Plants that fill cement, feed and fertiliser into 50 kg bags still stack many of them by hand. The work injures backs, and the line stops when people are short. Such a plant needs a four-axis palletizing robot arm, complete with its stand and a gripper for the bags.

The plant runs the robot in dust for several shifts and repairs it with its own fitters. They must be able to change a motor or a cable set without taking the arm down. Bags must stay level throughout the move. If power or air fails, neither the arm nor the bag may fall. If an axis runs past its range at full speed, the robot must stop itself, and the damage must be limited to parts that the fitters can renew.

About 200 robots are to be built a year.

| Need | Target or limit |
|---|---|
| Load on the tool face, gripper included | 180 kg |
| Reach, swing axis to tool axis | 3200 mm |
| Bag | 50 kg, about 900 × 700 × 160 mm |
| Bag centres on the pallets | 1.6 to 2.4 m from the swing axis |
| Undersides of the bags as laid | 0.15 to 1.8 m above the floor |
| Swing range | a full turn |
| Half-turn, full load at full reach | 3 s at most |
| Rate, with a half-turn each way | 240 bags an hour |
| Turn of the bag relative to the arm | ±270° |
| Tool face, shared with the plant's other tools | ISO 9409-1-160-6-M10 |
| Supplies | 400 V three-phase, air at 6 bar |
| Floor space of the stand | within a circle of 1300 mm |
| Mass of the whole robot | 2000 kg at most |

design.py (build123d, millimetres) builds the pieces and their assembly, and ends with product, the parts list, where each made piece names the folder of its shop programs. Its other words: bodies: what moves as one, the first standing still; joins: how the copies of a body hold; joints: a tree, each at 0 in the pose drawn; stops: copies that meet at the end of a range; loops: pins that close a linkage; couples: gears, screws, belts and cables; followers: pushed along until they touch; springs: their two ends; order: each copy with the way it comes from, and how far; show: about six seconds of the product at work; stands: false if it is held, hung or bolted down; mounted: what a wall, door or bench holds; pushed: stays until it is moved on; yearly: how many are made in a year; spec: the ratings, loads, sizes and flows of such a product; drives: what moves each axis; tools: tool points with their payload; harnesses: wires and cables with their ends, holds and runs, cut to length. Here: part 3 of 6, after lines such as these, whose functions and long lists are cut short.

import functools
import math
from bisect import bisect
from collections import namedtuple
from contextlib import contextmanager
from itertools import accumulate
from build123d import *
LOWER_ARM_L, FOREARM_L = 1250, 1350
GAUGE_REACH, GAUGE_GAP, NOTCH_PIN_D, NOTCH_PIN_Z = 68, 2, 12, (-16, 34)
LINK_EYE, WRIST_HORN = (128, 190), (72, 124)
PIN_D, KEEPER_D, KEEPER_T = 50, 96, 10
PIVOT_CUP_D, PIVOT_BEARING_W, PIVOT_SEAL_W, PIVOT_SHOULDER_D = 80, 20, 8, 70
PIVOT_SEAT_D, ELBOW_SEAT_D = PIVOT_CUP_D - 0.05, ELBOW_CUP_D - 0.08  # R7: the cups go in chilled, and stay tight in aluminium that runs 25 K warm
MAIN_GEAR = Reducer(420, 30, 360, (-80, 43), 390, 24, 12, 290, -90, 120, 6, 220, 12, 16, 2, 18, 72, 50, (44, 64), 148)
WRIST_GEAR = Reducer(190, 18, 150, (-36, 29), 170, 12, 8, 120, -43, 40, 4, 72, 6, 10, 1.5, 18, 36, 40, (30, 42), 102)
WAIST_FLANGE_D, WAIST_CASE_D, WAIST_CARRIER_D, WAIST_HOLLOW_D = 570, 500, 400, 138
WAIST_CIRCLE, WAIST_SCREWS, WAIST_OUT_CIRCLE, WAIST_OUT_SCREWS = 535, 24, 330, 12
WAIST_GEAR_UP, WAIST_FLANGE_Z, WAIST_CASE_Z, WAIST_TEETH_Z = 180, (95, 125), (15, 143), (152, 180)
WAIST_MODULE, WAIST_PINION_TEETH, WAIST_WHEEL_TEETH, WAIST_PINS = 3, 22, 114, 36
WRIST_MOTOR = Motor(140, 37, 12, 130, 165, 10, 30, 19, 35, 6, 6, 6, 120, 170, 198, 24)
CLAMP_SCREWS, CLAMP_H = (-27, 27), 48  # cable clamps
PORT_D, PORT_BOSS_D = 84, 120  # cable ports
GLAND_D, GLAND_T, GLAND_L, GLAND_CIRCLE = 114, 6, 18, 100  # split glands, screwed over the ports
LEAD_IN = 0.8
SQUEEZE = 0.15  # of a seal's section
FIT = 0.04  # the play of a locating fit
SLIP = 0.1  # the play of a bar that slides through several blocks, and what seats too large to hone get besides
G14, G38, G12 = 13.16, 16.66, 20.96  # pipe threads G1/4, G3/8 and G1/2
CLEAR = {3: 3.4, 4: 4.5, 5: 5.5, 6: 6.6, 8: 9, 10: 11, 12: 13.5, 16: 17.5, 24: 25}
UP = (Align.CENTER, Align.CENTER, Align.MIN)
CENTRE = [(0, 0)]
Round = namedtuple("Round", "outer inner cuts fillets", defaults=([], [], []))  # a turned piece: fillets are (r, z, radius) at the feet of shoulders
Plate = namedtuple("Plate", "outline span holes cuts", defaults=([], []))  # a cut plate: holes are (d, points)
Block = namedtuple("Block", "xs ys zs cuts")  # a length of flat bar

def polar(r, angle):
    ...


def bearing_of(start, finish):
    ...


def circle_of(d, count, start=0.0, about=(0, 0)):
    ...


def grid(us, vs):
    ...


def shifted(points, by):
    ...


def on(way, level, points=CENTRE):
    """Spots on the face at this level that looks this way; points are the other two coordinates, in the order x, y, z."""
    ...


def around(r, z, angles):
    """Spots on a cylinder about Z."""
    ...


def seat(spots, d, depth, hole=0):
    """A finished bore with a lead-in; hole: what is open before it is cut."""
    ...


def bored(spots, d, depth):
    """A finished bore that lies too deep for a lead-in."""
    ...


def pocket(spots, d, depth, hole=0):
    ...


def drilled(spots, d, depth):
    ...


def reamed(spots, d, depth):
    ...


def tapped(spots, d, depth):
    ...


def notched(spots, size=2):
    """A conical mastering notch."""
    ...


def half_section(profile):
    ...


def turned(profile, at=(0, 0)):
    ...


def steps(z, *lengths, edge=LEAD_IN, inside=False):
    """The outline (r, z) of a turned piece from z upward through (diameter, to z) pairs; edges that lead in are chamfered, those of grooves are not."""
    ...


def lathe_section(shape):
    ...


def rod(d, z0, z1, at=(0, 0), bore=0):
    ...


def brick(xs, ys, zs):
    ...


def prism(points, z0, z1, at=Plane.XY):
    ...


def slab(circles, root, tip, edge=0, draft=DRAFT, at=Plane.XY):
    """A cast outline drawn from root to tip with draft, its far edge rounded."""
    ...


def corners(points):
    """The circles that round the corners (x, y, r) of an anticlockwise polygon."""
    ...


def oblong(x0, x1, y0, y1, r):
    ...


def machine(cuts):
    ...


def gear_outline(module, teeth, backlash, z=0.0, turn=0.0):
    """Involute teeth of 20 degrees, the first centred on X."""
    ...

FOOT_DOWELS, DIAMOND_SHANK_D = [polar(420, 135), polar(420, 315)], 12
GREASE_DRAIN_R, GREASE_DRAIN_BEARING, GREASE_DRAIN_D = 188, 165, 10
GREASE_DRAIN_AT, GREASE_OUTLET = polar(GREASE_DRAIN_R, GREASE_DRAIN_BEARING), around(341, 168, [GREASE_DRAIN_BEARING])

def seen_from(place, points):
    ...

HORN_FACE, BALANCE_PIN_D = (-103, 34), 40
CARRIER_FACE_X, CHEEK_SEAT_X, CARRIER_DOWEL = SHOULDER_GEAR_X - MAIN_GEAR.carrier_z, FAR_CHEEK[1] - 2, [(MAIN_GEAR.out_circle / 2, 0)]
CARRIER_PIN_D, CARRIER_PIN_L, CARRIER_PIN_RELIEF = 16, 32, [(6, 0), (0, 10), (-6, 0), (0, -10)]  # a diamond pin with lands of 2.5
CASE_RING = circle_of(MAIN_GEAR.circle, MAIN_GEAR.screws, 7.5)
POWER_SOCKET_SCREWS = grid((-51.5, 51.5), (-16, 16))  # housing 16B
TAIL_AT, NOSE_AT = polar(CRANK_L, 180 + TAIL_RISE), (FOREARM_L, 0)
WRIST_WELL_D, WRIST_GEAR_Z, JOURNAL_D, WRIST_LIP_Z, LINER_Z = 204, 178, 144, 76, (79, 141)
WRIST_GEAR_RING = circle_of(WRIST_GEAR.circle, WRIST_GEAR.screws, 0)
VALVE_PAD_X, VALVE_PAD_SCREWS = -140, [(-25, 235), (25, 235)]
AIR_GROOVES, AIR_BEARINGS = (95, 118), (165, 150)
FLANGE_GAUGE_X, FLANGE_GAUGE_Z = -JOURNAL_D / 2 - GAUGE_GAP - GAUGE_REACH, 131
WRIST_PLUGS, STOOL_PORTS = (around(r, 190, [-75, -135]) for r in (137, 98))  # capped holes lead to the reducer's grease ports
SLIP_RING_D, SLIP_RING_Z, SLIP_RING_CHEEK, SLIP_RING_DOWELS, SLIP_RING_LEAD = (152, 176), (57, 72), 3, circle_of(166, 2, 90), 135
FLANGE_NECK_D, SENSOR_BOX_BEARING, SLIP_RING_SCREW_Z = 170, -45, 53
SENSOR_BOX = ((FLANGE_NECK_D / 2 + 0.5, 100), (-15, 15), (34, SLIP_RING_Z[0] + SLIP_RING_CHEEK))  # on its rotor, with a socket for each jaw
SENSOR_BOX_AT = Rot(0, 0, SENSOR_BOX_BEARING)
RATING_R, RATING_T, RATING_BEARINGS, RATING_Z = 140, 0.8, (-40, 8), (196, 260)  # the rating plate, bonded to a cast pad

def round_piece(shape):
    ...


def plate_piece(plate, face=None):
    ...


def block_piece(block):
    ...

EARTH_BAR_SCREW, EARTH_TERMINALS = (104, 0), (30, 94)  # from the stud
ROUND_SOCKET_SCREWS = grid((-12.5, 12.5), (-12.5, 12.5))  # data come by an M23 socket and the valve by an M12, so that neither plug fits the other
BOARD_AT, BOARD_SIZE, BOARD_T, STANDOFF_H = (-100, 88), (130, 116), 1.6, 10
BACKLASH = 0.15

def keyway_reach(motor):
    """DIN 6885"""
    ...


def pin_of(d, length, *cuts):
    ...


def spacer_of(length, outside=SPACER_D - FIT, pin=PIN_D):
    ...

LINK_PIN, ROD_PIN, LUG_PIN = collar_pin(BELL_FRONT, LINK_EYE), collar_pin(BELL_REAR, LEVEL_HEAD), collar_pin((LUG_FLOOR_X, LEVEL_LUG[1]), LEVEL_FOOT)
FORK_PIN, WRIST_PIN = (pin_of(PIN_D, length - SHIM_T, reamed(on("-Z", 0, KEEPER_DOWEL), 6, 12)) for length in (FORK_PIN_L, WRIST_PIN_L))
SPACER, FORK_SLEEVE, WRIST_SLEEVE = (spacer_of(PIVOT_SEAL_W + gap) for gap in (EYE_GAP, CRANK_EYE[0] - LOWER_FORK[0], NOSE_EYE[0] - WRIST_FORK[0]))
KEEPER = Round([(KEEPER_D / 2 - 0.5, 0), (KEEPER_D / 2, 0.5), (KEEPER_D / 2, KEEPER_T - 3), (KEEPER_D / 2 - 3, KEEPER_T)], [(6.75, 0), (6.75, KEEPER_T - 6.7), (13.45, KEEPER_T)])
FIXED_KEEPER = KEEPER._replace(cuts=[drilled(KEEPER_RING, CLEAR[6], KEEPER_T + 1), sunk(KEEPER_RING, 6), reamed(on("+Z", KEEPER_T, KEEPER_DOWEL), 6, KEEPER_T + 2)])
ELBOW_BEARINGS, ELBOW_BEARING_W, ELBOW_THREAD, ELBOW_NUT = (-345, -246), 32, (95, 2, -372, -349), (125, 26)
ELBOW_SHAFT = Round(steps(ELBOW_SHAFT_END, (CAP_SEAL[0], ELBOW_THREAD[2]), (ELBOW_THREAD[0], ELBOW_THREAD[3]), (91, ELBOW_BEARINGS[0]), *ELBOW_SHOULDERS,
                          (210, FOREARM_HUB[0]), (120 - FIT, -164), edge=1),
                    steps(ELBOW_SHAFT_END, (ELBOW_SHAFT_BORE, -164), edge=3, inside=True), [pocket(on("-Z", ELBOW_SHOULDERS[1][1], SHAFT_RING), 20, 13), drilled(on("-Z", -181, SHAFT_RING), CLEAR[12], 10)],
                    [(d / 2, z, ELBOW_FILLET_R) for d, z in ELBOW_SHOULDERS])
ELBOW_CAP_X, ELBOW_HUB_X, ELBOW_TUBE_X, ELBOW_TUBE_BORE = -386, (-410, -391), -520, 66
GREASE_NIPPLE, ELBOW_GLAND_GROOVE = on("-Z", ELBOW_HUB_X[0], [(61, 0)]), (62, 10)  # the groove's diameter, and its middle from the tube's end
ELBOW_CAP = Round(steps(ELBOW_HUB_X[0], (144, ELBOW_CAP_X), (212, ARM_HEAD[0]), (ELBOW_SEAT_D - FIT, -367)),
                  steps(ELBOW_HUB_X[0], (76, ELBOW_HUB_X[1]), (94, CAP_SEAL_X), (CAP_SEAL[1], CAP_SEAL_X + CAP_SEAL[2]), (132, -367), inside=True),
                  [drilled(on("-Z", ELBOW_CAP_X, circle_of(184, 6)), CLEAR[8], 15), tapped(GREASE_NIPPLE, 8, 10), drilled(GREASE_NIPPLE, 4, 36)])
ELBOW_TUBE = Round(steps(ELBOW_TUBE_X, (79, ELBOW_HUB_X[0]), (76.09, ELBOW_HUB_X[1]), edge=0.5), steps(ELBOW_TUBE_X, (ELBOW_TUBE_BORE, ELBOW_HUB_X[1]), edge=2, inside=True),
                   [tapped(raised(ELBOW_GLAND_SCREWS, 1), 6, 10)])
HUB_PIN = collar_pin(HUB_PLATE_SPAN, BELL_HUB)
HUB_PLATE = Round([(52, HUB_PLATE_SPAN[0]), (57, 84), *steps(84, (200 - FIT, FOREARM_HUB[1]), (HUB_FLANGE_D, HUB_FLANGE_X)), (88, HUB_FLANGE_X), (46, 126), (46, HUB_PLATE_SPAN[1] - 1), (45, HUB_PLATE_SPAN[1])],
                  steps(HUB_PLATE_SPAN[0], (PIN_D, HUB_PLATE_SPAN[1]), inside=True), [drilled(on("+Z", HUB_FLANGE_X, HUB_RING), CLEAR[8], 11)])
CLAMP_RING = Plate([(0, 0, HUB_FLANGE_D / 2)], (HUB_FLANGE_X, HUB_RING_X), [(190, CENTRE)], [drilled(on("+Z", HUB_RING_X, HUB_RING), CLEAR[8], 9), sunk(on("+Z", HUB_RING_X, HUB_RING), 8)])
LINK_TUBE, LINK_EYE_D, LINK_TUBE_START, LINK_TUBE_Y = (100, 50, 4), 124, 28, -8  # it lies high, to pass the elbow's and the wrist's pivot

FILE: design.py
LINK_MIDDLE = sum(LINK_EYE) / 2
LINK_END = Round(steps(LINK_EYE[0], (LINK_EYE_D, LINK_EYE[1]), edge=2), steps(LINK_EYE[0], (PIVOT_SEAT_D, LINK_EYE[0] + 28), (PIVOT_SHOULDER_D, LINK_EYE[1] - 28), (PIVOT_SEAT_D, LINK_EYE[1]), inside=True))
LINK_TUBE_CUTS = [pocket(on("+Z", LINK_MIDDLE + LINK_TUBE[1] / 2, [CENTRE[0], NOSE_AT]), LINK_EYE_D, LINK_TUBE[1] + 0.5, hole=2 * LINK_TUBE_START)]


def make_link_tube():
    high, wide, wall = LINK_TUBE
    with BuildPart() as tube:
        with BuildSketch(Plane.YZ.offset(LINK_TUBE_START)):
            with Locations((LINK_TUBE_Y, LINK_MIDDLE)):
                RectangleRounded(high, wide, wall)
                Rectangle(high - 2 * wall, wide - 2 * wall, mode=Mode.SUBTRACT)
        extrude(amount=FOREARM_L - 2 * LINK_TUBE_START)
        machine(LINK_TUBE_CUTS)
    return tube.part


def make_link_pin():
    return round_piece(LINK_PIN)


def make_rod_pin():
    return round_piece(ROD_PIN)


def make_lug_pin():
    return round_piece(LUG_PIN)


def make_hub_pin():
    return round_piece(HUB_PIN)


def make_fork_pin():
    return round_piece(FORK_PIN)


def make_wrist_pin():
    return round_piece(WRIST_PIN)


def make_spacer():
    return round_piece(SPACER)


def make_fork_sleeve():
    return round_piece(FORK_SLEEVE)


def make_wrist_sleeve():
    return round_piece(WRIST_SLEEVE)


def make_keeper():
    return round_piece(KEEPER)


def make_fixed_keeper():
    return round_piece(FIXED_KEEPER)


def make_elbow_shaft():
    return round_piece(ELBOW_SHAFT)


def make_elbow_cap():
    return round_piece(ELBOW_CAP)


def make_elbow_tube():
    return round_piece(ELBOW_TUBE)

def make_hub_plate():
    return round_piece(HUB_PLATE)


def make_clamp_ring():
    return plate_piece(CLAMP_RING)


def make_link_end():
    return round_piece(LINK_END)


# ---------------------------------------------------------------- counterbalance: Z from its rear pivot toward the arm, X along the pivots
# Oil on the rod's side stands at 80 bar with the arm upright and 124 bar with it level, where it pulls 19 kN and takes 5.3 kN m off the shoulder's drive.
# The stroke moves 0.59 l into 1.9 l of accumulators, which keep 0.23 l in reserve. A fast stroke reaches 147 bar, and a bursting disc opens at 210: any filling from 72 to 92 bar works.
# A coupling on top of the head fills, bleeds and empties it, and a gauge shows it. With the arm level the piston is 35 from the head; a fully folded crush cup leaves 15.
# The room behind the piston breathes through a filter in the foot.
BALANCE_BORE, BALANCE_TUBE_D, BALANCE_ROD_D, BALANCE_TUBE_Z, TUBE_PILOT, TUBE_GLAND = 63, 75, 45, (52, 520), (74, 11), (70, 3.4)
TIE_RODS, ACCUMULATORS, GALLERY_Z = grid((-30, 30), (-38, 38)), grid((-92, 92), [0]), 529
HEAD_Z, ROD_BUSH_Z, ROD_BUSH_D, ROD_SEAL_D, WIPER_W = (510, 580), (534, 559), 57, 53, 7  # the bush runs in the oil, and closes the seal's groove
ROD_GROUND_D, TIE_ROD_L = BALANCE_ROD_D - 0.08, 548  # the chrome brings the rod to 44.97, and pressing closes the bush to 45.05
GALLERY_ENDS, HEAD_PORTS, BREATHER_PORT = on("+X", 125, [(0, GALLERY_Z)]) + on("-X", -125, [(0, GALLERY_Z)]), on("+Y", 50, grid((0, -60), [GALLERY_Z])), on("-Y", -52, [(0, 41)])
# Each end swings on a sealed spherical roller bearing BS2-2208, between a shoulder and a thrust ring.
EYE_BEARING_D, EYE_BEARING_W, EYE_SHOULDER_D, FOOT_HALF, EYE_HALF, BALANCE_STACK = 80, 28, 72, 40, 20, 221
BALANCE_PIN = pin_of(BALANCE_PIN_D, BALANCE_STACK - 1)
FOOT_SPACER, EYE_SPACER = (spacer_of(half + 2 - EYE_BEARING_W / 2, 50, BALANCE_PIN_D) for half in (FOOT_HALF, EYE_HALF))
FOOT_RING, EYE_RING = (Round(steps(z, (EYE_BEARING_D + 0.1, 0), (KEEPER_D, 1.6), edge=0.3), steps(z, (68, 1.6), edge=0.3, inside=True)) for z in (EYE_BEARING_W / 2 - FOOT_HALF, EYE_BEARING_W / 2 - EYE_HALF))
BALANCE_FOOT = Block((-FOOT_HALF, FOOT_HALF), (-52, 52), (-54, 62), [
    seat(on("+Z", 62), TUBE_PILOT[0] + FIT, 10), tapped(on("+Z", 62, TIE_RODS), 10, 21), seat(on("-X", -FOOT_HALF), EYE_BEARING_D, FOOT_HALF + EYE_BEARING_W / 2), pocket(on("+X", FOOT_HALF), EYE_SHOULDER_D, 27),
    tapped(BREATHER_PORT, G14, 11), drilled(BREATHER_PORT, 8, 34), drilled(on("+Z", BALANCE_TUBE_Z[0], [(0, -26)]), 8, 11)])
BALANCE_TUBE = Round(steps(BALANCE_TUBE_Z[0], *((d, BALANCE_TUBE_Z[0] + z) for d, z in (TUBE_GLAND, TUBE_PILOT)), (BALANCE_TUBE_D, BALANCE_TUBE_Z[1] - TUBE_PILOT[1]),
                           (TUBE_PILOT[0], BALANCE_TUBE_Z[1] - TUBE_GLAND[1]), (TUBE_GLAND[0], BALANCE_TUBE_Z[1]), edge=0.5),
                     steps(BALANCE_TUBE_Z[0], (BALANCE_BORE, BALANCE_TUBE_Z[1]), edge=1, inside=True))
BALANCE_HEAD = Block((-125, 125), (-50, 50), HEAD_Z, [
    seat(on("-Z", HEAD_Z[0]), TUBE_PILOT[0] + FIT, 10), pocket(on("-Z", BALANCE_TUBE_Z[1]), 61, 14), seat(on("-Z", ROD_BUSH_Z[0]), ROD_BUSH_D, 25), bored(on("-Z", ROD_BUSH_Z[1]), ROD_SEAL_D, 8),
    seat(on("+Z", HEAD_Z[1]), ROD_SEAL_D, WIPER_W), pocket(on("+Z", HEAD_Z[1] - WIPER_W), BALANCE_ROD_D + 0.4, 7), drilled(on("-Z", HEAD_Z[0], TIE_RODS), 10.5, 71),
    tapped(on("-Z", HEAD_Z[0], ACCUMULATORS), G12, 17), tapped(HEAD_PORTS, G14, 12), drilled(HEAD_PORTS, 5, 50), tapped(GALLERY_ENDS, G14, 12), drilled(GALLERY_ENDS, 9, 99)])
ROD_BUSH = Round(steps(ROD_BUSH_Z[0], (ROD_BUSH_D + 0.06, ROD_BUSH_Z[1]), edge=0.5), steps(ROD_BUSH_Z[0], (BALANCE_ROD_D + 0.1, ROD_BUSH_Z[1]), edge=0.5, inside=True))
# Piston, rod and eye: Z = 0 is the arm's pin.
# The screw draws the piston's web onto the rod's end, metal on metal; an O-ring on the spigot seals it.
ROD_EYE_Z, PISTON_Z, ROD_THREAD = -80, (-615, -575), (24, 3, -74, -46)
PISTON_GROOVE, PISTON_SCREW_Z, ROD_END_Z, ROD_SPIGOT_D, ROD_GLAND = (-601, -593), -598, -588, 36, (32, -583, -579.6)
PISTON_ROD = Round(steps(ROD_END_Z, (ROD_SPIGOT_D - FIT, ROD_GLAND[1]), (ROD_GLAND[0], ROD_GLAND[2]), (ROD_SPIGOT_D - FIT, PISTON_Z[1] + 1), (ROD_GROUND_D, ROD_EYE_Z), (19.5, ROD_THREAD[2]),
                         (ROD_THREAD[0], ROD_THREAD[3]), edge=2), [], [tapped(on("-Z", ROD_END_Z), 16, 34)])
PISTON = Round(steps(PISTON_Z[0], (BALANCE_BORE - 0.1, PISTON_GROOVE[0]), (53, PISTON_GROOVE[1]), (BALANCE_BORE - 0.1, PISTON_Z[1])),
               steps(PISTON_Z[0], (26, PISTON_SCREW_Z), (CLEAR[16], ROD_END_Z), edge=0, inside=True) + [(ROD_SPIGOT_D / 2, ROD_END_Z), (ROD_SPIGOT_D / 2, PISTON_Z[1] - 2), (ROD_SPIGOT_D / 2 + LEAD_IN, PISTON_Z[1])])
ROD_EYE = Block((-EYE_HALF, EYE_HALF), (-52, 52), (ROD_EYE_Z, 54),
                [seat(on("+X", EYE_HALF), EYE_BEARING_D, EYE_HALF + EYE_BEARING_W / 2), pocket(on("+X", -EYE_BEARING_W / 2), EYE_SHOULDER_D, 6.5), tapped(on("-Z", ROD_EYE_Z), 24, 48)])


def make_balance_pin():
    return round_piece(BALANCE_PIN)


def make_balance_foot():
    return block_piece(BALANCE_FOOT)


def make_balance_tube():
    return round_piece(BALANCE_TUBE)


def make_balance_head():
    return block_piece(BALANCE_HEAD)


def make_rod_bush():
    return round_piece(ROD_BUSH)


def make_foot_spacer():
    return round_piece(FOOT_SPACER)


def make_eye_spacer():
    return round_piece(EYE_SPACER)


def make_foot_ring():
    return round_piece(FOOT_RING)


def make_eye_ring():
    return round_piece(EYE_RING)


def make_piston_rod():
    return round_piece(PISTON_ROD)


def make_piston():
    return round_piece(PISTON)


def make_rod_eye():
    return block_piece(ROD_EYE)


# ---------------------------------------------------------------- wrist drive and tool flange, ISO 9409-1-160-6-M10
FLANGE_RING, FLANGE_DOWEL, FLANGE_PILOT_D, FLANGE_WEB_Z = circle_of(160, 6, 30), [(80, 0)], 100, 110
FLANGE_TOP = WRIST_GEAR_Z + WRIST_GEAR.carrier_z
SWIVEL_WIPER_Z, SWIVEL_SEALS, AIR_WAYS, AIR_WAY_R, AIR_OUT_Z = 81, (86, 104, 123), (75, 105), 60, 45
AIR_OUTLETS = around(FLANGE_NECK_D / 2, AIR_OUT_Z, AIR_WAYS)
SEAL_GROOVE_D = JOURNAL_D - 8
JOURNAL_GROOVES = sorted([(SWIVEL_WIPER_Z, SWIVEL_WIPER_Z + 3, SEAL_GROOVE_D), *((z, z + 4, SEAL_GROOVE_D) for z in SWIVEL_SEALS), *((z - 3, z + 3, JOURNAL_D - 6) for z in AIR_GROOVES)])
# The swivel's seals and their wiper run in a hardened and ground liner. Retaining compound holds it in the wrist and seals its two air holes
SWIVEL_LINER = Round(steps(LINER_Z[0], (WRIST_GEAR.case_d - FIT, LINER_Z[1]), edge=0.5), steps(LINER_Z[0], (JOURNAL_D, LINER_Z[1]), inside=True),
                     [drilled(around(WRIST_GEAR.case_d / 2 + 1, z, [a]), d, 6) for z, a, d in (*zip(AIR_GROOVES, AIR_BEARINGS, (5, 5)), (FLANGE_GAUGE_Z, 180, CLEAR[6]))])
TOOL_FLANGE = Round(
    steps(0, (200, 26), (FLANGE_NECK_D, SLIP_RING_Z[0]), (JOURNAL_D - FIT, SLIP_RING_Z[1]), *(step for z0, z1, d in JOURNAL_GROOVES for step in ((JOURNAL_D - 0.2, z0), (d, z1))), (JOURNAL_D - 0.2, FLANGE_TOP)),
    steps(0, (FLANGE_PILOT_D, FLANGE_WEB_Z), (WRIST_GEAR.pilot_d, FLANGE_TOP), inside=True),
    [tapped(on("-Z", 0, FLANGE_RING), 10, 18), reamed(on("-Z", 0, FLANGE_DOWEL), 10, 11), drilled(on("+Z", FLANGE_TOP, circle_of(WRIST_GEAR.out_circle, WRIST_GEAR.out_screws, 15)), CLEAR[10], 26),
     tapped(on("-Z", 0, [polar(AIR_WAY_R, a) for a in AIR_WAYS]), G14, 13), tapped(AIR_OUTLETS, G14, 11), drilled(AIR_OUTLETS, 6, 23),
     *(cut for a, z in zip(AIR_WAYS, AIR_GROOVES) for cut in (drilled(on("-Z", 0, [polar(AIR_WAY_R, a)]), 11, z + 4), drilled(around(JOURNAL_D / 2 - 3, z, [a]), 5, 9))),
     *notched(around(JOURNAL_D / 2 - 0.1, FLANGE_GAUGE_Z, [180]))])
WRIST_MOTOR_Z, WRIST_SCREW_Z = WRIST_GEAR_Z + WRIST_GEAR.motor_z, 235
MOTOR_STOOL = Round(steps(WRIST_GEAR_Z, (196, WRIST_MOTOR_Z)), steps(WRIST_GEAR_Z, (WRIST_GEAR.case_d, 184), (156, 209), (WRIST_GEAR.case_d, 212), (144, 262), (70, WRIST_MOTOR_Z - 5), (WRIST_MOTOR.pilot_d, WRIST_MOTOR_Z), inside=True),
                    [pocket(on("+Z", WRIST_MOTOR_Z, WRIST_GEAR_RING), 15, WRIST_MOTOR_Z - WRIST_SCREW_Z), drilled(on("-Z", WRIST_GEAR_Z, WRIST_GEAR_RING), CLEAR[8], 58),
                     tapped(on("+Z", WRIST_MOTOR_Z, circle_of(WRIST_MOTOR.circle, 4, 45)), WRIST_MOTOR.screw, 21), tapped(STOOL_PORTS, G14, 24)])
VALVE_SCREWS, WRIST_CLAMP_AT = [(0, 405), (0, 460)], (-50, 250)
BRACKET_TIE = (40, 270)  # a hole for a cable tie
VALVE_BRACKET = Plate(corners([(-70, 205, 10), (50, 205, 10), (50, 300, 20), (20, 475, 10), (-20, 475, 10), (-70, 300, 20)]), (VALVE_PAD_X - 8, VALVE_PAD_X), [(CLEAR[8], [*VALVE_PAD_SCREWS, BRACKET_TIE])],
                      [tapped(on("-Z", VALVE_PAD_X - 8, VALVE_SCREWS + shifted(grid([0], CLAMP_SCREWS), WRIST_CLAMP_AT)), 6, 10)])


def make_tool_flange():
    return round_piece(TOOL_FLANGE)


def make_swivel_liner():
    return round_piece(SWIVEL_LINER)


def make_motor_stool():
    return round_piece(MOTOR_STOOL)


def make_rating_plate():
    with BuildPart() as plate:
        section = half_section([(RATING_R, RATING_Z[0]), (RATING_R + RATING_T, RATING_Z[0]), (RATING_R + RATING_T, RATING_Z[1]), (RATING_R, RATING_Z[1])])
        revolve(section, Axis.Z, RATING_BEARINGS[1] - RATING_BEARINGS[0])
    return plate.part


def make_valve_bracket():
    return plate_piece(VALVE_BRACKET)


# ---------------------------------------------------------------- gripper frame: X across the bag, Y along it, Z = 0 at the tool flange
FRAME_Z, CROSS_BAR_Z = (-40, -20), (-70, -40)
STEM_X, STEM_Y, HANGER_X, HANGER_T = 172, 245, 195, 20
GUIDE_D, GUIDE_LEVELS = 25, (-200, -155)
GUIDES, GUIDE_SCREW_Y = grid((-100, 100), GUIDE_LEVELS), 100 + (GUIDE_D - SLIP) / 2 + 12
HANGER_SCREWS, CROSS_BAR_SCREWS = (-100, 0, 100), (-100, 100)
ADAPTER = Round(steps(FRAME_Z[1], (206, 0), (FLANGE_PILOT_D - FIT, 6)), steps(FRAME_Z[1], (80, 6), inside=True), [drilled(on("-Z", FRAME_Z[1], FLANGE_RING), CLEAR[10], 21), reamed(on("-Z", FRAME_Z[1], FLANGE_DOWEL), 10, 22)])
FRAME_PLATE = Plate(corners([(side * x, side * y, 12) for side in (1, -1) for x, y in ((135, -275), (135, -190), (210, -140), (210, 140), (135, 190), (135, 275))]), FRAME_Z, [(80, CENTRE), (90, grid([0], (-160, 160)))],
                    [drilled(on("+Z", FRAME_Z[1], FLANGE_RING + grid((-HANGER_X, HANGER_X), HANGER_SCREWS) + grid(CROSS_BAR_SCREWS, (-STEM_Y, STEM_Y))), CLEAR[10], 21),
                     reamed(on("+Z", FRAME_Z[1], FLANGE_DOWEL), 10, 22)])
HANGER = Plate(corners([(-128, -228, 8), (-50, -228, 6), (-50, -76, 14), (50, -76, 14), (50, -228, 6), (128, -228, 8), (128, FRAME_Z[0], 0.5), (-128, FRAME_Z[0], 0.5)]), (-HANGER_T / 2, HANGER_T / 2), [],
               [reamed(on("+Z", HANGER_T / 2, GUIDES), GUIDE_D, HANGER_T + 2), tapped(on("+Y", FRAME_Z[0], grid(HANGER_SCREWS, [0])), 10, 23), tapped(on("+X", 128, [(-200, 0)]) + on("-X", -128, [(-200, 0)]), 8, 19),
                tapped(on("+X", 128, [(-155, 0)]) + on("-X", -128, [(-155, 0)]), 8, 19)])
GUIDE_BAR = Round(steps(-390, (GUIDE_D - SLIP, 390), edge=1))
STEM_TUBE_D, STEM_TUBE_BORE, STEM_TUBE_Z, STEM_Z, CUP_H = 42, 32, (-210, 12), (-328, -130), 70
STEM_D, STEM_BUSH, STEM_WIPER = 30, (34, 30), (38, 4)  # the hard-anodised stem runs in two polymer bushes behind a wiper
CROSS_BAR = Block((-208, 208), (-28, 28), CROSS_BAR_Z, [seat(on("+Z", CROSS_BAR_Z[1], grid((-STEM_X, STEM_X), [0])), STEM_TUBE_D + 0.1, 31), tapped(on("+Z", CROSS_BAR_Z[1], grid(CROSS_BAR_SCREWS, [0])), 10, 34),
                                                       tapped(on("+X", 208, [(0, -55)]) + on("-X", -208, [(0, -55)]), 8, 18)])
STEM_BUSHES = [STEM_TUBE_Z[0] + STEM_WIPER[1] + k * STEM_BUSH[1] for k in (1, 0)]
STEM_TUBE = Round(steps(STEM_TUBE_Z[0], (STEM_TUBE_D, STEM_TUBE_Z[1]), edge=0.5),
                  steps(STEM_TUBE_Z[0], (STEM_WIPER[0], STEM_BUSHES[1]), (STEM_BUSH[0], STEM_BUSHES[0] + STEM_BUSH[1]), (STEM_TUBE_BORE, STEM_TUBE_Z[1] - 16), (34, STEM_TUBE_Z[1]), edge=0.5, inside=True))
STEM_CAP = Round(steps(STEM_TUBE_Z[1] - 15, (34.08, STEM_TUBE_Z[1]), (STEM_TUBE_D - 2, STEM_TUBE_Z[1] + 10)), steps(STEM_TUBE_Z[1] - 15, (14, STEM_TUBE_Z[1] + 10), edge=0, inside=True))
STEM_LIFT, STEM_TRAVEL = 10, 40  # the bag lifts each stem off its nut, so that the springs hold it down on the tines
STEM_ROD_L, JAM_NUT_H = 115, 6
STEM_TOP = STEM_TUBE_Z[1] - 15 - STEM_TRAVEL - JAM_NUT_H  # its spigot guides the spring; a nut on it locks the rod and stops on the cap
STEM = Round(steps(STEM_Z[0], (STEM_D - SLIP, STEM_Z[1]), (20, STEM_TOP)), [], [tapped(on("-Z", STEM_Z[0]) + on("+Z", STEM_TOP), 12, 24)])
STEM_SPRING = dict(wire=2.2, outer=26, active_coils=20, free_length=160, fitted_length=STEM_TUBE_Z[1] - 15 - STEM_Z[1])


def make_adapter():
    return round_piece(ADAPTER)


def make_frame_plate():
    return plate_piece(FRAME_PLATE)


def make_hanger():
    return plate_piece(HANGER)


def make_guide_bar():
    return round_piece(GUIDE_BAR)


def make_cross_bar():
    return block_piece(CROSS_BAR)


def make_stem_tube():
    return round_piece(STEM_TUBE)


def make_stem_cap():
    return round_piece(STEM_CAP)


def make_stem():
    return round_piece(STEM)


def make_stem_spring():
    with BuildPart() as spring:
        add(rod(STEM_SPRING["outer"], 0, STEM_SPRING["fitted_length"], bore=STEM_SPRING["outer"] - 2 * STEM_SPRING["wire"]))
    return spring.part


# ---------------------------------------------------------------- gripper jaws: X across the bag, Y up, Z along the jaw's shaft
# A cylinder in each carrier swings a rocker, whose knee and links work the jaw's crank
# With the piston home the knee lies 7.6 degrees past centre: the bag's weight and swing, 270 N m at most, press the piston on its end cap, and the jaw stays shut without air.
JAW_AXIS, JAW_SHAFT_D, JAW_CRANK_L, JAW_CRANK_RISE, JAW_STROKE = (458, -218), 30, 70, 63, 80
TRUNNION, CYLINDER_L, ROCKER_AXIS, KNEE_R, TOGGLE_L = (235, -142), 97, (383, -171), 42.5, 66
JAW_TIP, ROCKER_TIP = shifted([polar(JAW_CRANK_L, JAW_CRANK_RISE)], JAW_AXIS)[0], (TRUNNION[0] + CYLINDER_L, TRUNNION[1])
TOGGLE_SPAN = math.dist(ROCKER_AXIS, JAW_TIP)
PAST_CENTRE = math.degrees(math.acos((KNEE_R**2 + TOGGLE_SPAN**2 - TOGGLE_L**2) / (2 * KNEE_R * TOGGLE_SPAN)))
KNEE = shifted([polar(KNEE_R, bearing_of(ROCKER_AXIS, JAW_TIP) + PAST_CENTRE)], ROCKER_AXIS)[0]
CARRIER_Z, LEVER_Z, CLAMP_Z, ROCKER_Z, TOGGLE_Z = (47, 59), (61.2, 81.2), (59, 128), (-7.5, 7.5), (10.1, 16.1)  # carrier end, plates and blocks are faced to these sizes
TOGGLE_SHIM_T = 2  # a pack under each clip, made up to suit the plates' thickness
LEVERS = (-sum(LEVER_Z) / 2, sum(LEVER_Z) / 2)
CLAMP_BOLTS, END_BOLTS = grid((312, 368), (-113, -212)), [(518, -140), (518, -228)]
JAW_RODS, JAW_ROD_D, HOLDERS = [(433, -405), (433, -515)], 20, [155 * k for k in range(-2, 3)]
HOLDER_X, HOLDER_Y, TINE_SCREWS, PLATE_SCREWS, SIDE_PLATE_X = (405, 461), (-560, -352), (415, 451), (-372, -470), 375
CARRIER_PLATE = Plate(corners([(215, -228, 6), (395, -228, 20), (410, -252, 10), (530, -252, 22), (530, -118, 12), (425, -114, 10), (408, -90, 10), (300, -88, 30), (215, -50, 6)]), (0, CARRIER_Z[1] - CARRIER_Z[0]), [],
                      [drilled(on("+Z", 12, CLAMP_BOLTS + END_BOLTS), CLEAR[8], 13), *(seat(on("+Z", 12, [at]), d, 12.5) for at, d in ((JAW_AXIS, 34), (TRUNNION, 23), (ROCKER_AXIS, 18)))])
CARRIER_END = Block((508, 528), (-238, -126), (-CARRIER_Z[0], CARRIER_Z[0]), [tapped(on("+Z", CARRIER_Z[0], END_BOLTS) + on("-Z", -CARRIER_Z[0], END_BOLTS), 8, 21)])
# The clamp block is alike on both sides of its X = 340, so that it serves either side of the carrier.
CLAMP_BLOCK = Block((295, 385), (-225, -100), CLAMP_Z, [reamed(on("+X", 385, [(z, y) for y, z in GUIDES if y > 0]), GUIDE_D, 92), tapped(on("-Z", CLAMP_Z[0], CLAMP_BOLTS), 8, 21),
                                                       tapped(on("+Z", CLAMP_Z[1], [(340, z) for y, z in GUIDES if y > 0]), 8, 20)])
JAW_SHAFT = Round(steps(-84, (JAW_SHAFT_D, 84), edge=1), [], [reamed(on("+X", JAW_SHAFT_D / 2, grid([0], (0, *LEVERS))), 10, JAW_SHAFT_D + 2)])
JAW_CRANK = Plate([(*JAW_AXIS, 28), (*JAW_TIP, 14)], (-10, 10), [], [seat(on("+Z", 10, [JAW_AXIS]), JAW_SHAFT_D, 20.5), reamed(on("+Z", 10, [JAW_TIP]), 14, 22),
                                                                   reamed(on("-X", JAW_AXIS[0] - 28, [(JAW_AXIS[1], 0)]), 10, 62)])
ROCKER = Plate([(*ROCKER_TIP, 14), (332, -202, -40), (*ROCKER_AXIS, 19), (*KNEE, 14), (378, -103, -40)], ROCKER_Z, [],
               [reamed(on("+Z", ROCKER_Z[1], [at]), d, 17) for at, d in ((ROCKER_TIP, 18), (ROCKER_AXIS, 22), (KNEE, 14))])
ROCKER_SHAFT = Round(steps(1 - CARRIER_Z[1], (16, 2 - CARRIER_Z[0]), (20, ROCKER_Z[0]), (22.05, ROCKER_Z[1]), (25, CARRIER_Z[0] - 2), (16, CARRIER_Z[1] - 1), edge=0.5))
TOGGLE_LINK = Plate([(0, 0, 12), (TOGGLE_L, 0, 12)], (0, 6), [], [reamed(on("+Z", 6, grid((0, TOGGLE_L), [0])), 12, 8)])
JAW_LEVER = Plate([(*JAW_AXIS, 40), (418, -262, 20), (412, -345, 20), (*JAW_RODS[1], 24), (*JAW_RODS[0], 24), (470, -340, -20), (476, -290, -20)], (0, LEVER_Z[1] - LEVER_Z[0]), [],
                  [seat(on("+Z", 20, [JAW_AXIS]), JAW_SHAFT_D, 20.5), reamed(on("+Z", 20, JAW_RODS), JAW_ROD_D, 22), reamed(on("+X", JAW_AXIS[0] + 40, [(JAW_AXIS[1], 10)]), 10, 90),
                   tapped(on("+X", JAW_RODS[0][0] + 24, [(y, 10) for _, y in JAW_RODS]), 8, 17)])
JAW_ROD = Round(steps(-330, (JAW_ROD_D - SLIP, 330), edge=1))
TINE_HOLDER = Block(HOLDER_X, HOLDER_Y, (-20, 20), [reamed(on("+Z", 20, JAW_RODS), JAW_ROD_D, 42), tapped(on("+X", HOLDER_X[1], [(y, 0) for _, y in JAW_RODS]), 8, 21),
                                                  tapped(on("-X", HOLDER_X[0], grid(PLATE_SCREWS, [0])), 8, 20), tapped(on("-Y", HOLDER_Y[0], grid(TINE_SCREWS, [0])), 8, 20)])
# The tines reach 140 under the bag, and no further: their tips sink 78 as they open, and the arm rises by as much meanwhile
TINE = Plate([(220, 0, 9), (455, -14, 6), (455, 14, 6)], (HOLDER_Y[0] - 12, HOLDER_Y[0]), [(CLEAR[8], grid(TINE_SCREWS, [0]))])
SIDE_PLATE = Plate(oblong(-365, 365, -556, -335, 14), (SIDE_PLATE_X - 3, SIDE_PLATE_X), [(CLEAR[8], grid(HOLDERS[::2], PLATE_SCREWS))])
PLATE_SPACER = Round(steps(0, (20, HOLDER_X[0] - SIDE_PLATE_X), edge=0.5), steps(0, (CLEAR[8], HOLDER_X[0] - SIDE_PLATE_X), edge=0, inside=True))
BAG_ROWS = [(-455, 700, 8), (-415, 700, 14), (-385, 690, 85), (-335, 690, 140), (-270, 700, 162)]  # along, wide, high


def make_carrier_plate():
    return plate_piece(CARRIER_PLATE)


def make_carrier_end():
    return block_piece(CARRIER_END)


def make_clamp_block():
    return block_piece(CLAMP_BLOCK)


def make_jaw_shaft():
    return round_piece(JAW_SHAFT)


def make_jaw_crank():
    return plate_piece(JAW_CRANK)


def make_rocker():
    return plate_piece(ROCKER)


def make_rocker_shaft():
    return round_piece(ROCKER_SHAFT)


def make_toggle_link():
    return plate_piece(TOGGLE_LINK)


def make_jaw_lever():
    return plate_piece(JAW_LEVER)


def make_jaw_rod():
    return round_piece(JAW_ROD)


def make_tine_holder():
    return block_piece(TINE_HOLDER)


def make_tine():
    return plate_piece(TINE)


def make_side_plate():
    return plate_piece(SIDE_PLATE)


def make_plate_spacer():
    return round_piece(PLATE_SPACER)


# ---------------------------------------------------------------- standard parts
CAP_HEAD = {3: 5.5, 4: 7, 6: 10, 8: 13, 10: 16, 12: 18, 16: 24}
KEY_SIZE = {3: 2.5, 4: 3, 6: 5, 8: 6, 10: 8, 12: 10, 16: 14}


def hexagon(flats, z0, z1):
    return prism(circle_of(flats / math.cos(math.radians(30)), 6), z0, z1)


def make_screw(standard, d, length):
    with BuildPart() as screw:
        add(rod(d, -length, 0))
        if standard == "ISO4762":
            add(rod(CAP_HEAD[d], 0, d) - hexagon(KEY_SIZE[d], 0.45 * d, d))
        elif standard == "ISO4017":
            add(hexagon(1.5 * d, 0, 0.625 * d))
        elif standard == "ISO7380":
            add(turned([(0, 0), (0.875 * d, 0), (0.8 * d, 0.22 * d), (0.36 * d, 0.55 * d), (0, 0.55 * d)]) - hexagon(0.6 * d, 0.2 * d, d))
        else:
            add([turned([(0, 0), (1.12 * d, 0), (0, -1.12 * d)])] * (standard == "ISO10642") + [rod(d, -length, 0)])
            add(hexagon(d / 2 + 2 * (d > 8), -0.45 * d, 0), mode=Mode.SUBTRACT)
    return screw.part


def make_threaded_rod(d, length):
    with BuildPart() as stud:
        add(rod(d, -length, 0))
    return stud.part


def make_nut(d, flats, height):
    with BuildPart() as nut:
        add(hexagon(flats, 0, height))
        Hole(d / 2)
    return nut.part


def make_ring(bore, outside, width):
    """Washers, shims, bearing rings, buffers and dowels."""
    with BuildPart() as ring:
        add(rod(outside, 0, width, bore=bore))
    return ring.part


def make_seal(bore, outside, width, inward=True):
    """A seal for this gland, at its free size: its lip stands into the face that it runs on."""
    lip = SQUEEZE * (outside - bore)
    return make_ring(bore - lip * inward, outside + lip * (not inward), width)


def make_o_ring(bore, cord):
    with BuildPart() as ring:
        Torus((bore + cord) / 2, cord / 2, align=UP)
    return ring.part


def make_bearing_ring(bore, outside, width, cone, edge=0):
    """The cone with its rollers, or the cup, of a tapered roller bearing; the cone's back face is at Z = width, and edge is its bore's chamfer there."""
    race = [((bore + outside) / 4 + 0.04 * (not cone) + side * 0.12 * width, z) for side, z in ((-1, 0), (1, width))]
    rim = (bore if cone else outside) / 2
    with BuildPart() as ring:
        revolve(half_section([*race, (rim + edge, width), *[(rim, width - edge)] * bool(edge), (rim, 0)]), Axis.Z)
    return ring.part


def make_ball_bearing_ring(bore, outside, width, ball_d, inner):
    """The inner ring with its row of balls, or the outer ring with its groove, of a deep-groove ball bearing."""
    pitch_d, play = (bore + outside) / 2, 0.06 * (not inner)
    with BuildPart() as ring:
        add(rod(pitch_d, 0, width, bore=bore) if inner else rod(outside, 0, width, bore=pitch_d + play))
        with Locations((0, 0, width / 2)):
            Torus(pitch_d / 2, (ball_d + play) / 2, mode=Mode.ADD if inner else Mode.SUBTRACT)
    return ring.part


def make_bush(bore, outside, length, flange_d, flange_t):
    """Flanged bushes and grommets: the flange stands on Z = 0."""
    with BuildPart() as bush:
        add([rod(outside, -length, 0, bore=bore), rod(flange_d, 0, flange_t, bore=bore)])
    return bush.part


def make_gland(bundle):
    """Two halves with a rubber insert that grips the bundle; the flange stands on Z = 0."""
    with BuildPart() as gland:
        add(make_bush(bundle, PORT_D - 4, GLAND_L, GLAND_D, GLAND_T))
        machine([drilled(on("+Z", GLAND_T, circle_of(GLAND_CIRCLE, 4, 45)), CLEAR[6], GLAND_T)])
    return gland.part


def make_elbow_gland():
    groove_d, middle = ELBOW_GLAND_GROOVE
    with BuildPart() as gland:
        add(make_bush(40, ELBOW_TUBE_BORE - SLIP, GLAND_L, 79, GLAND_T))
        add(rod(ELBOW_TUBE_BORE, -middle - 3.1, -middle + 3.1, bore=groove_d), mode=Mode.SUBTRACT)
    return gland.part


def make_locknut():
    """Its face has three holes for a pin spanner, and the sockets of three locking screws."""
    outside, height = ELBOW_NUT
    with BuildPart() as nut:
        add(rod(outside, 0, height, bore=ELBOW_THREAD[0]))
        machine([drilled(on("+Z", height, circle_of(outside - 14, 3, 60)), 8, 10)])
        add([Pos(*at) * hexagon(4, height - 5, height) for at in circle_of(outside - 14, 3)], mode=Mode.SUBTRACT)
    return nut.part


def make_studded(thread, stud, *body_steps, bore=0):
    """A round unit that is screwed in by its own stud."""
    with BuildPart() as unit:
        revolve(half_section([(bore / 2, -stud), (thread / 2, -stud), (thread / 2, 0), *steps(0, *body_steps), (bore / 2, body_steps[-1][1])]), Axis.Z)
    return unit.part


def make_diamond_pin():
    """Its head is relieved along X, and is pressed home onto the plate."""
    with BuildPart() as pin:
        add([rod(DIAMOND_SHANK_D + 0.04, 0, 22), rod(20, 22, 45) & prism([(8, 0), (0, 13), (-8, 0), (0, -13)], 22, 45)])
    return pin.part


def make_carrier_pin():
    """The pilot centres a main reducer's carrier, and this pin only clocks it: its head is relieved along X, toward the pilot. Z = 0 is the carrier's face."""
    d, half = CARRIER_PIN_D, CARRIER_PIN_L / 2
    with BuildPart() as pin:
        revolve(half_section([(0, 0), (d / 2 - FIT / 2, 0), (d / 2 - FIT / 2, half - LEAD_IN), (d / 2 - FIT / 2 - LEAD_IN, half), (0, half)]), Axis.Z)
        add(prism(CARRIER_PIN_RELIEF, 0, half), mode=Mode.INTERSECT)
        add(rod(d + 0.02, -half, 0))
    return pin.part


def make_gauge_cartridge():
    with BuildPart() as cartridge:
        revolve(half_section([(0, -GAUGE_REACH), (3, 5 - GAUGE_REACH), (3, -20), (5, -20), (5, 0), (7, 0), (7, 14), (0, 14)]), Axis.Z)
        add(hexagon(16, 0, 5))
    return cartridge.part


def make_cable_clamp(bundle, height=CLAMP_H, centre=CLAMP_H / 2, screws=CLAMP_SCREWS):
    """The bundle runs along Y."""
    with BuildPart() as clamp:
        Box(2 * screws[1] + 16, 30, height, align=UP)
        add([Plane.XZ * rod(bundle, -16, 16, (0, centre)), *(rod(CLEAR[6], 0, height, (x, 0)) for x in screws)], mode=Mode.SUBTRACT)
    return clamp.part


# ---------------------------------------------------------------- servo motors: Z = 0 is the flange, the shaft points down, the sockets along X
SOCKET_OUT, SOCKET_D = 22, 26


def octagon(side, corner):
    return [p for k in range(4) for p in seen_from(Rot(0, 0, 90 * k), [(side / 2, corner - side / 2), (side / 2, side / 2 - corner)])]


def motor_sockets(motor):
    """The mouths of the power and the resolver socket."""
    return [(motor.side / 2 + SOCKET_OUT, side * min(30, motor.side / 8), (motor.stator_z + motor.brake_z) / 2) for side in (1, -1)]


def make_stator(motor):
    half, holes = motor.side / 2, circle_of(motor.circle, 4, 45)
    with BuildPart() as stator:
        with BuildSketch():
            RectangleRounded(motor.side, motor.side, motor.side / 10)
        extrude(amount=motor.stator_z)
        with BuildSketch(Plane.XY.offset(motor.flange_t)):
            with Locations(*grid((-half, half), (-half, half))):
                relief = 2 * (half - holes[0][0] + motor.screw)
                RectangleRounded(relief, relief, motor.screw)
        extrude(amount=motor.stator_z, mode=Mode.SUBTRACT)
        add(rod(motor.pilot_d - FIT, -4, 0))
        add([rod(CLEAR[motor.screw], 0, motor.flange_t, at) for at in holes], mode=Mode.SUBTRACT)
        add(rod(motor.shaft_d + 8.06, -4, motor.stator_z) + rod(half + 2, 30, motor.stator_z - 20), mode=Mode.SUBTRACT)
    return stator.part


def make_brake(motor):
    with BuildPart() as brake:
        add(prism(octagon(motor.side, motor.corner), motor.stator_z, motor.brake_z))
        chamfer(brake.edges().group_by(Axis.Z)[-1] + brake.edges().group_by(Axis.Z)[0], motor.side / 50)
        add([Plane.YZ * rod(SOCKET_D, motor.side / 2 - 1, x, (y, z)) for x, y, z in motor_sockets(motor)])
        add([rod(motor.side / 18, motor.brake_z, motor.brake_z + motor.side / 30, at) for at in circle_of(0.9 * motor.side, 8, 22.5)])  # screw heads
        add(rod(0.6 * motor.side + 2, motor.stator_z, motor.stator_z + 22) + rod(16, motor.stator_z, motor.brake_z), mode=Mode.SUBTRACT)
    return brake.part


def make_resolver(motor):
    with BuildPart() as resolver:
        revolve(lathe_section(Round(steps(motor.brake_z, (0.82 * motor.side, motor.end_z - 14), (0.55 * motor.side, motor.end_z), edge=4))), Axis.Z)
        add([rod(motor.side / 24, motor.end_z - 14, motor.end_z - 9, at) for at in circle_of(0.66 * motor.side, 4, 45)])  # screw heads
        add(rod(36, motor.end_z, motor.end_z + motor.cap_h))
        add(rod(38, motor.brake_z, motor.brake_z + 22), mode=Mode.SUBTRACT)
    return resolver.part


def key_block(motor):
    reach = keyway_reach(motor) - 0.3
    return brick((reach - motor.key_h, reach), (-motor.key_w / 2, motor.key_w / 2), (6 - motor.shaft_l, -0.2 * motor.shaft_l))


def make_key(motor):
    with BuildPart() as key:
        add(key_block(motor))
    return key.part


def make_rotor(motor):
    """Shaft, magnets, brake disc and resolver rotor."""
    journal = motor.shaft_d + 8
    with BuildPart() as rotor:
        revolve(lathe_section(Round(steps(-motor.shaft_l, (motor.shaft_d, -2), (journal, 31), (motor.side / 2, motor.stator_z - 21), (journal, motor.stator_z + 8), (0.6 * motor.side, motor.stator_z + 20),
                                          (14, motor.brake_z + 3), (36, motor.brake_z + 19), edge=0))), Axis.Z)
        add([key_block(motor), rod(motor.shaft_screw, -motor.shaft_l, 3 * motor.shaft_screw - motor.shaft_l)], mode=Mode.SUBTRACT)
    return rotor.part


# ---------------------------------------------------------------- reducers
def main_bearings(gear):
    """Outside diameter, width and levels of the angular contact pair."""
    width = gear.case_d / 15
    return (gear.carrier_d + gear.case_d) / 2 + 4, width, (gear.case_z[0] + 8, gear.case_z[1] - width - 4)


def make_reducer_case(gear, hole):
    outside, width, levels = main_bearings(gear)
    with BuildPart() as case:
        add([rod(gear.case_d - FIT, *gear.case_z, bore=gear.carrier_d + 2), rod(gear.flange_d, -gear.flange_t, 0, bore=gear.carrier_d + 2)])
        add([rod(outside, gear.case_z[0], levels[0] + width), rod(outside, levels[1], levels[1] + width)], mode=Mode.SUBTRACT)
        add([rod(hole, -gear.flange_t, 0, at) for at in case_ring(gear)], mode=Mode.SUBTRACT)
    return case.part


def case_ring(gear):
    return CASE_RING if gear is MAIN_GEAR else WRIST_GEAR_RING


def crank_gear_places(gear):
    """In a main reducer the carrier's pin stands midway between two of them, where an anvil reaches the carrier's back."""
    first = 60 if gear is MAIN_GEAR else 0
    return [Rot(0, 0, first + a) * Pos(gear.module * (gear.sun + gear.planet) / 2, 0) for a in (0, 120, 240)]

def make_reducer_carrier(gear):
    with BuildPart() as carrier:
        add([rod(gear.carrier_d, gear.carrier_z, gear.case_z[1]), rod(gear.pilot_d - FIT, gear.carrier_z - gear.pilot_h, gear.carrier_z)])
        add([place * rod(gear.case_d / 10 + 0.06, gear.carrier_z / 2, gear.case_z[1]) for place in crank_gear_places(gear)], mode=Mode.SUBTRACT)
        add(rod(gear.case_d / 5, gear.carrier_z / 2, gear.case_z[1]), mode=Mode.SUBTRACT)
        if gear is MAIN_GEAR:
            add(rod(CARRIER_PIN_D, gear.carrier_z, gear.carrier_z + CARRIER_PIN_L / 2, *CARRIER_DOWEL), mode=Mode.SUBTRACT)
        add([rod(gear.out_screw, gear.carrier_z, gear.carrier_z + 2 * gear.out_screw, at) for at in circle_of(gear.out_circle, gear.out_screws, 15)], mode=Mode.SUBTRACT)
    return carrier.part


def make_crank_gear(gear):
    """One of the three spur gears, on its eccentric shaft."""
    with BuildPart() as wheel:
        extrude(gear_outline(gear.module, gear.planet, BACKLASH, gear.teeth_z[0], 180 / gear.planet), amount=gear.teeth_z[1] - gear.teeth_z[0], dir=(0, 0, 1))
        add(rod(gear.case_d / 10, gear.carrier_z / 2 + 0.1, gear.teeth_z[0]))
    return wheel.part


WAIST_BEARING_D, WAIST_BEARING_W, WAIST_BEARINGS = 460, 30, (27, 108)


def make_waist_case():
    with BuildPart() as case:
        add([rod(WAIST_CASE_D - FIT, *WAIST_CASE_Z, bore=WAIST_CARRIER_D + 2), rod(WAIST_FLANGE_D, *WAIST_FLANGE_Z, bore=WAIST_CARRIER_D + 2)])
        add([rod(WAIST_BEARING_D, WAIST_CASE_Z[0], WAIST_BEARINGS[0] + WAIST_BEARING_W), rod(WAIST_BEARING_D, WAIST_BEARINGS[1], WAIST_BEARINGS[1] + WAIST_BEARING_W)], mode=Mode.SUBTRACT)
        add([rod(CLEAR[12], *WAIST_FLANGE_Z, at) for at in circle_of(WAIST_CIRCLE, WAIST_SCREWS)], mode=Mode.SUBTRACT)
    return case.part


def make_waist_carrier():
    with BuildPart() as carrier:
        add(rod(WAIST_CARRIER_D - FIT, 0, WAIST_CASE_Z[1], bore=WAIST_HOLLOW_D))
        add([rod(16, 0, 32, at) for at in circle_of(WAIST_OUT_CIRCLE, WAIST_OUT_SCREWS)], mode=Mode.SUBTRACT)
        add(rod(GREASE_DRAIN_D, 0, WAIST_CASE_Z[1], GREASE_DRAIN_AT), mode=Mode.SUBTRACT)  # the grease's way down through the cycloid stage
    return carrier.part


def make_centre_gear():
    with BuildPart() as wheel:
        extrude(gear_outline(WAIST_MODULE, WAIST_WHEEL_TEETH, BACKLASH, WAIST_TEETH_Z[0], 180 / WAIST_WHEEL_TEETH), amount=WAIST_TEETH_Z[1] - WAIST_TEETH_Z[0], dir=(0, 0, 1))
        add(turned([(0, 100), *steps(100, (WAIST_HOLLOW_D - 0.08, WAIST_CASE_Z[1] + 1), (410, WAIST_CASE_Z[1] + 3), (140, 185), (130.02, 203), edge=0), (0, 203)]))
        add(rod(118, 100, 203), mode=Mode.SUBTRACT)
    return wheel.part


# ---------------------------------------------------------------- other bought units
def make_power_socket():
    with BuildPart() as socket:
        add([brick((-57, 57), (-22, 22), (0, 4)), brick((-46.5, 46.5), (-21.5, 21.5), (4, 29)), brick((-42, 42), (-17, 17), (-16, 0))])
        add([brick((-43, 43), (-18, 18), (14, 29)), *(rod(CLEAR[4], 0, 4, at) for at in POWER_SOCKET_SCREWS)], mode=Mode.SUBTRACT)
    return socket.part


def make_round_socket(d):
    with BuildPart() as socket:
        add([brick((-16, 16), (-16, 16), (0, 3)), rod(d - 0.5, -14, 22)])
        add([rod(d - 5, 10, 22), *(rod(CLEAR[3], 0, 3, at) for at in ROUND_SOCKET_SCREWS)], mode=Mode.SUBTRACT)
    return socket.part


ARM_PLUG_H = 100


def make_arm_plug():
    with BuildPart() as plug:
        add([brick((-42.9, 42.9), (-17.9, 17.9), (15, 29)), slab(oblong(-46.5, 46.5, -23, 23, 6), 29, 82, edge=3), rod(42, 82, ARM_PLUG_H)])
    return plug.part


def make_earth_bar():
    """The stud passes through it at the origin; the wires enter along Z."""
    with BuildPart() as bar:
        add([brick((-9, EARTH_BAR_SCREW[0] + 6), (-7.5, 7.5), (0, 3)), brick(EARTH_TERMINALS, (-5, 5), (3, 13))])
        add([rod(CLEAR[8], 0, 3), rod(CLEAR[4], 0, 3, EARTH_BAR_SCREW)], mode=Mode.SUBTRACT)
    return bar.part


def slip_ring_spool(play=0.0):
    low, high = SLIP_RING_Z[0] + SLIP_RING_CHEEK + play, SLIP_RING_Z[1] - SLIP_RING_CHEEK - play
    outer = steps(SLIP_RING_Z[0], (SLIP_RING_D[1], low), (SLIP_RING_D[0] + 2 * play, high), (SLIP_RING_D[0] + 4 + 2 * play, SLIP_RING_Z[1]), edge=0)
    return turned([*outer, *((JOURNAL_D / 2, z) for z in SLIP_RING_Z[::-1])])


def make_slip_ring_rotor():
    (_, out), wide, (_, top) = SENSOR_BOX
    with BuildPart() as rotor:
        add(slip_ring_spool())
        add(SENSOR_BOX_AT * (brick(*SENSOR_BOX) + brick((SLIP_RING_D[0] / 2, out), wide, (SLIP_RING_Z[0], top))))
        machine([drilled(around(out, SLIP_RING_SCREW_Z, [SENSOR_BOX_BEARING]), 6, out - FLANGE_NECK_D / 2)])
    return rotor.part


def make_slip_ring_stator():
    with BuildPart() as stator:
        add(rod(SLIP_RING_D[1], *SLIP_RING_Z, bore=SLIP_RING_D[0]))
        add(slip_ring_spool(FIT), mode=Mode.SUBTRACT)
        machine([drilled(on("+Z", SLIP_RING_Z[1], SLIP_RING_DOWELS), CLEAR[6], 9)])
    return stator.part


def make_standoff():
    with BuildPart() as standoff:
        add([hexagon(5.5, 0, STANDOFF_H), rod(3, -5, 0)])
        add(rod(3, 3, STANDOFF_H), mode=Mode.SUBTRACT)
    return standoff.part


def make_accumulator():
    with BuildPart() as vessel:
        add(rod(90, 22, 300))
        chamfer(vessel.edges().filter_by(GeomType.CIRCLE), 6)
        add([rod(G12, -14, 0), hexagon(32, 0, 26), rod(28, 294, 314)])
        add([rod(8, -14, 40), rod(72, 40, 273)], mode=Mode.SUBTRACT)
    return vessel.part


VALVE_BOX = ((-60, 20), (390, 510), (-48, 0))
VALVE_PORTS = [(VALVE_BOX[0][0] - 18, y, -25) for y in (495, 470)] + [(y, VALVE_BOX[1][0] - 18, -25) for y in (-18, 6)]
SENSOR_PORT = (VALVE_BOX[0][1] + 10, 430, -25)
VALVE_GAUGE = (428, -24)


def make_valve_block():
    with BuildPart() as valve:
        add(brick(*VALVE_BOX))
        chamfer(valve.edges().filter_by(Axis.Z), 5)
        add(Plane.YZ * (rod(44, VALVE_BOX[0][0] - 20, VALVE_BOX[0][0] + 5, VALVE_GAUGE) - rod(38, VALVE_BOX[0][0] - 20, VALVE_BOX[0][0] - 18, VALVE_GAUGE)))
        add([*(Plane.YZ * rod(16, x, x + 19, (y, z)) for x, y, z in VALVE_PORTS[:2]), *(Plane.XZ * rod(16, -y - 19, -y, (x, z)) for x, y, z in VALVE_PORTS[2:])])
        add(Plane.YZ * rod(10, VALVE_BOX[0][1], SENSOR_PORT[0], SENSOR_PORT[1:]))
        add([rod(CLEAR[6], *VALVE_BOX[2], at) for at in VALVE_SCREWS], mode=Mode.SUBTRACT)
    return valve.part


# ISO 15552, bore 63, on a front trunnion MT5 at X = 0, with a rod clevis ISO 8140 and its lock nut
CYLINDER_BODY, CYLINDER_SIDE, CYLINDER_PORTS = (-133 - JAW_STROKE, -12), 75, (-115 - JAW_STROKE, -30)
TRUNNION_W, TRUNNION_D, TRUNNION_L, CLEVIS_W, CLEVIS_GAP, CLEVIS_L = 90, 20, 20, 32, 16, 64
ELBOW_MOUTH = (24, 0, 16)
# A sensor, screwed to two nuts in the barrel's slot, reads the piston's magnet over the whole stroke
SENSOR_X, SENSOR_Y, SENSOR_Z = (CYLINDER_BODY[0] + 40, CYLINDER_BODY[1] - 40), -19, ((CYLINDER_SIDE - 5) / 2, 45)
SENSOR_SCREWS = grid((SENSOR_X[0] + 12, SENSOR_X[1] - 12), [SENSOR_Y])


def make_cylinder_barrel():
    x0, x1 = CYLINDER_BODY
    with BuildPart() as barrel:
        for start, length, side in ((x0, 36, CYLINDER_SIDE), (x0, x1 - x0, CYLINDER_SIDE - 5), (x1 - 36, 36, CYLINDER_SIDE)):
            with BuildSketch(Plane.YZ.offset(start)):
                RectangleRounded(side, side, 9)
            extrude(amount=length)
        Box(-2 * x1, CYLINDER_SIDE, TRUNNION_W)
        Cylinder(TRUNNION_D / 2, TRUNNION_W + 2 * TRUNNION_L)
        add([Plane.XZ * rod(G38, -CYLINDER_SIDE / 2, 11 - CYLINDER_SIDE / 2, (x, 0)) for x in CYLINDER_PORTS], mode=Mode.SUBTRACT)
        add(Plane.YZ * (rod(63, x0 + 40, x1 - 40) + rod(20.06, x1 - 40, -x1)), mode=Mode.SUBTRACT)
        machine([drilled(on("+Z", SENSOR_Z[0], SENSOR_SCREWS), 3, 7)])
    return barrel.part


def make_cylinder_rod():
    back, half = CYLINDER_L - CLEVIS_L, CLEVIS_W / 2
    with BuildPart() as piston_rod:
        add(Plane.YZ * (rod(62.94, CYLINDER_BODY[0] + 40, CYLINDER_BODY[0] + 81) + rod(20, CYLINDER_BODY[0] + 78, back) + hexagon(24, back - 8, back)))
        add(brick((back, CYLINDER_L + 19), (-half, half), (-half, half)))
        add([brick((CYLINDER_L - CLEVIS_L / 2, CYLINDER_L + 19), (-half, half), (-CLEVIS_GAP / 2, CLEVIS_GAP / 2)), rod(16, -half, half, (CYLINDER_L, 0))], mode=Mode.SUBTRACT)
    return piston_rod.part


def make_jaw_sensor():
    with BuildPart() as sensor:
        add(brick(SENSOR_X, (SENSOR_Y - 7, SENSOR_Y + 7), SENSOR_Z))
        chamfer(sensor.edges().filter_by(Axis.X).group_by(Axis.Z)[-1], 2)
        machine([drilled(on("+Z", SENSOR_Z[1], SENSOR_SCREWS), CLEAR[3], 11)])
    return sensor.part


def make_elbow_fitting():
    x, _, z = ELBOW_MOUTH
    with BuildPart() as elbow:
        add([rod(G38, -8, 0), hexagon(19, 0, 6), brick((-8, 8), (-8, 8), (6, z + 8)), Plane.YZ * rod(14, 0, x, (0, z))])
        add([rod(7, -8, z + 4), Plane.YZ * rod(6, 0, x, (0, z))], mode=Mode.SUBTRACT)
    return elbow.part


TEE_PORTS = [(0, -8, 36), (0, 8, 36)]


def make_tee_fitting():
    with BuildPart() as tee:
        add([rod(G14, -8, 0), hexagon(17, 0, 8), brick((-6, 6), (-10, 10), (8, 20)), *(rod(14, 12, z, (x, y)) for x, y, z in TEE_PORTS)])
        add([rod(6, -8, 16), brick((-2, 2), (-8, 8), (14, 18)), *(rod(6, 15, z, (x, y)) for x, y, z in TEE_PORTS)], mode=Mode.SUBTRACT)
    return tee.part


def make_clevis_pin(d, half, groove, clip_t):
    with BuildPart() as pin:
        revolve(lathe_section(Round(steps(-half - 4, (d - 0.06, -half - clip_t - 0.1), (groove, -half - 0.05), (d - 0.06, half), (d + 6, half + 3), edge=0))), Axis.Z)
    return pin.part


def make_e_clip(groove, outside, t):
    with BuildPart() as clip:
        add(rod(outside, 0, t, bore=groove) - brick((0, outside), (-0.425 * groove, 0.425 * groove), (0, t)))
    return clip.part


def make_pressure_gauge():
    with BuildPart() as gauge:
        add([rod(G14, -10, 0), hexagon(17, 0, 14), Plane.YZ * rod(50, -14, 14, (0, 36))])
    return gauge.part


def make_cup():
    with BuildPart() as cup:
        revolve(half_section([(0, 18), (6, 18), (6, 0), (15, 0), (15, -12), (34, -15), (40, -24), (84, 8 - CUP_H), (87, -CUP_H), (78, -CUP_H), (34, -34), (0, -32)]), Axis.Z)
    return cup.part
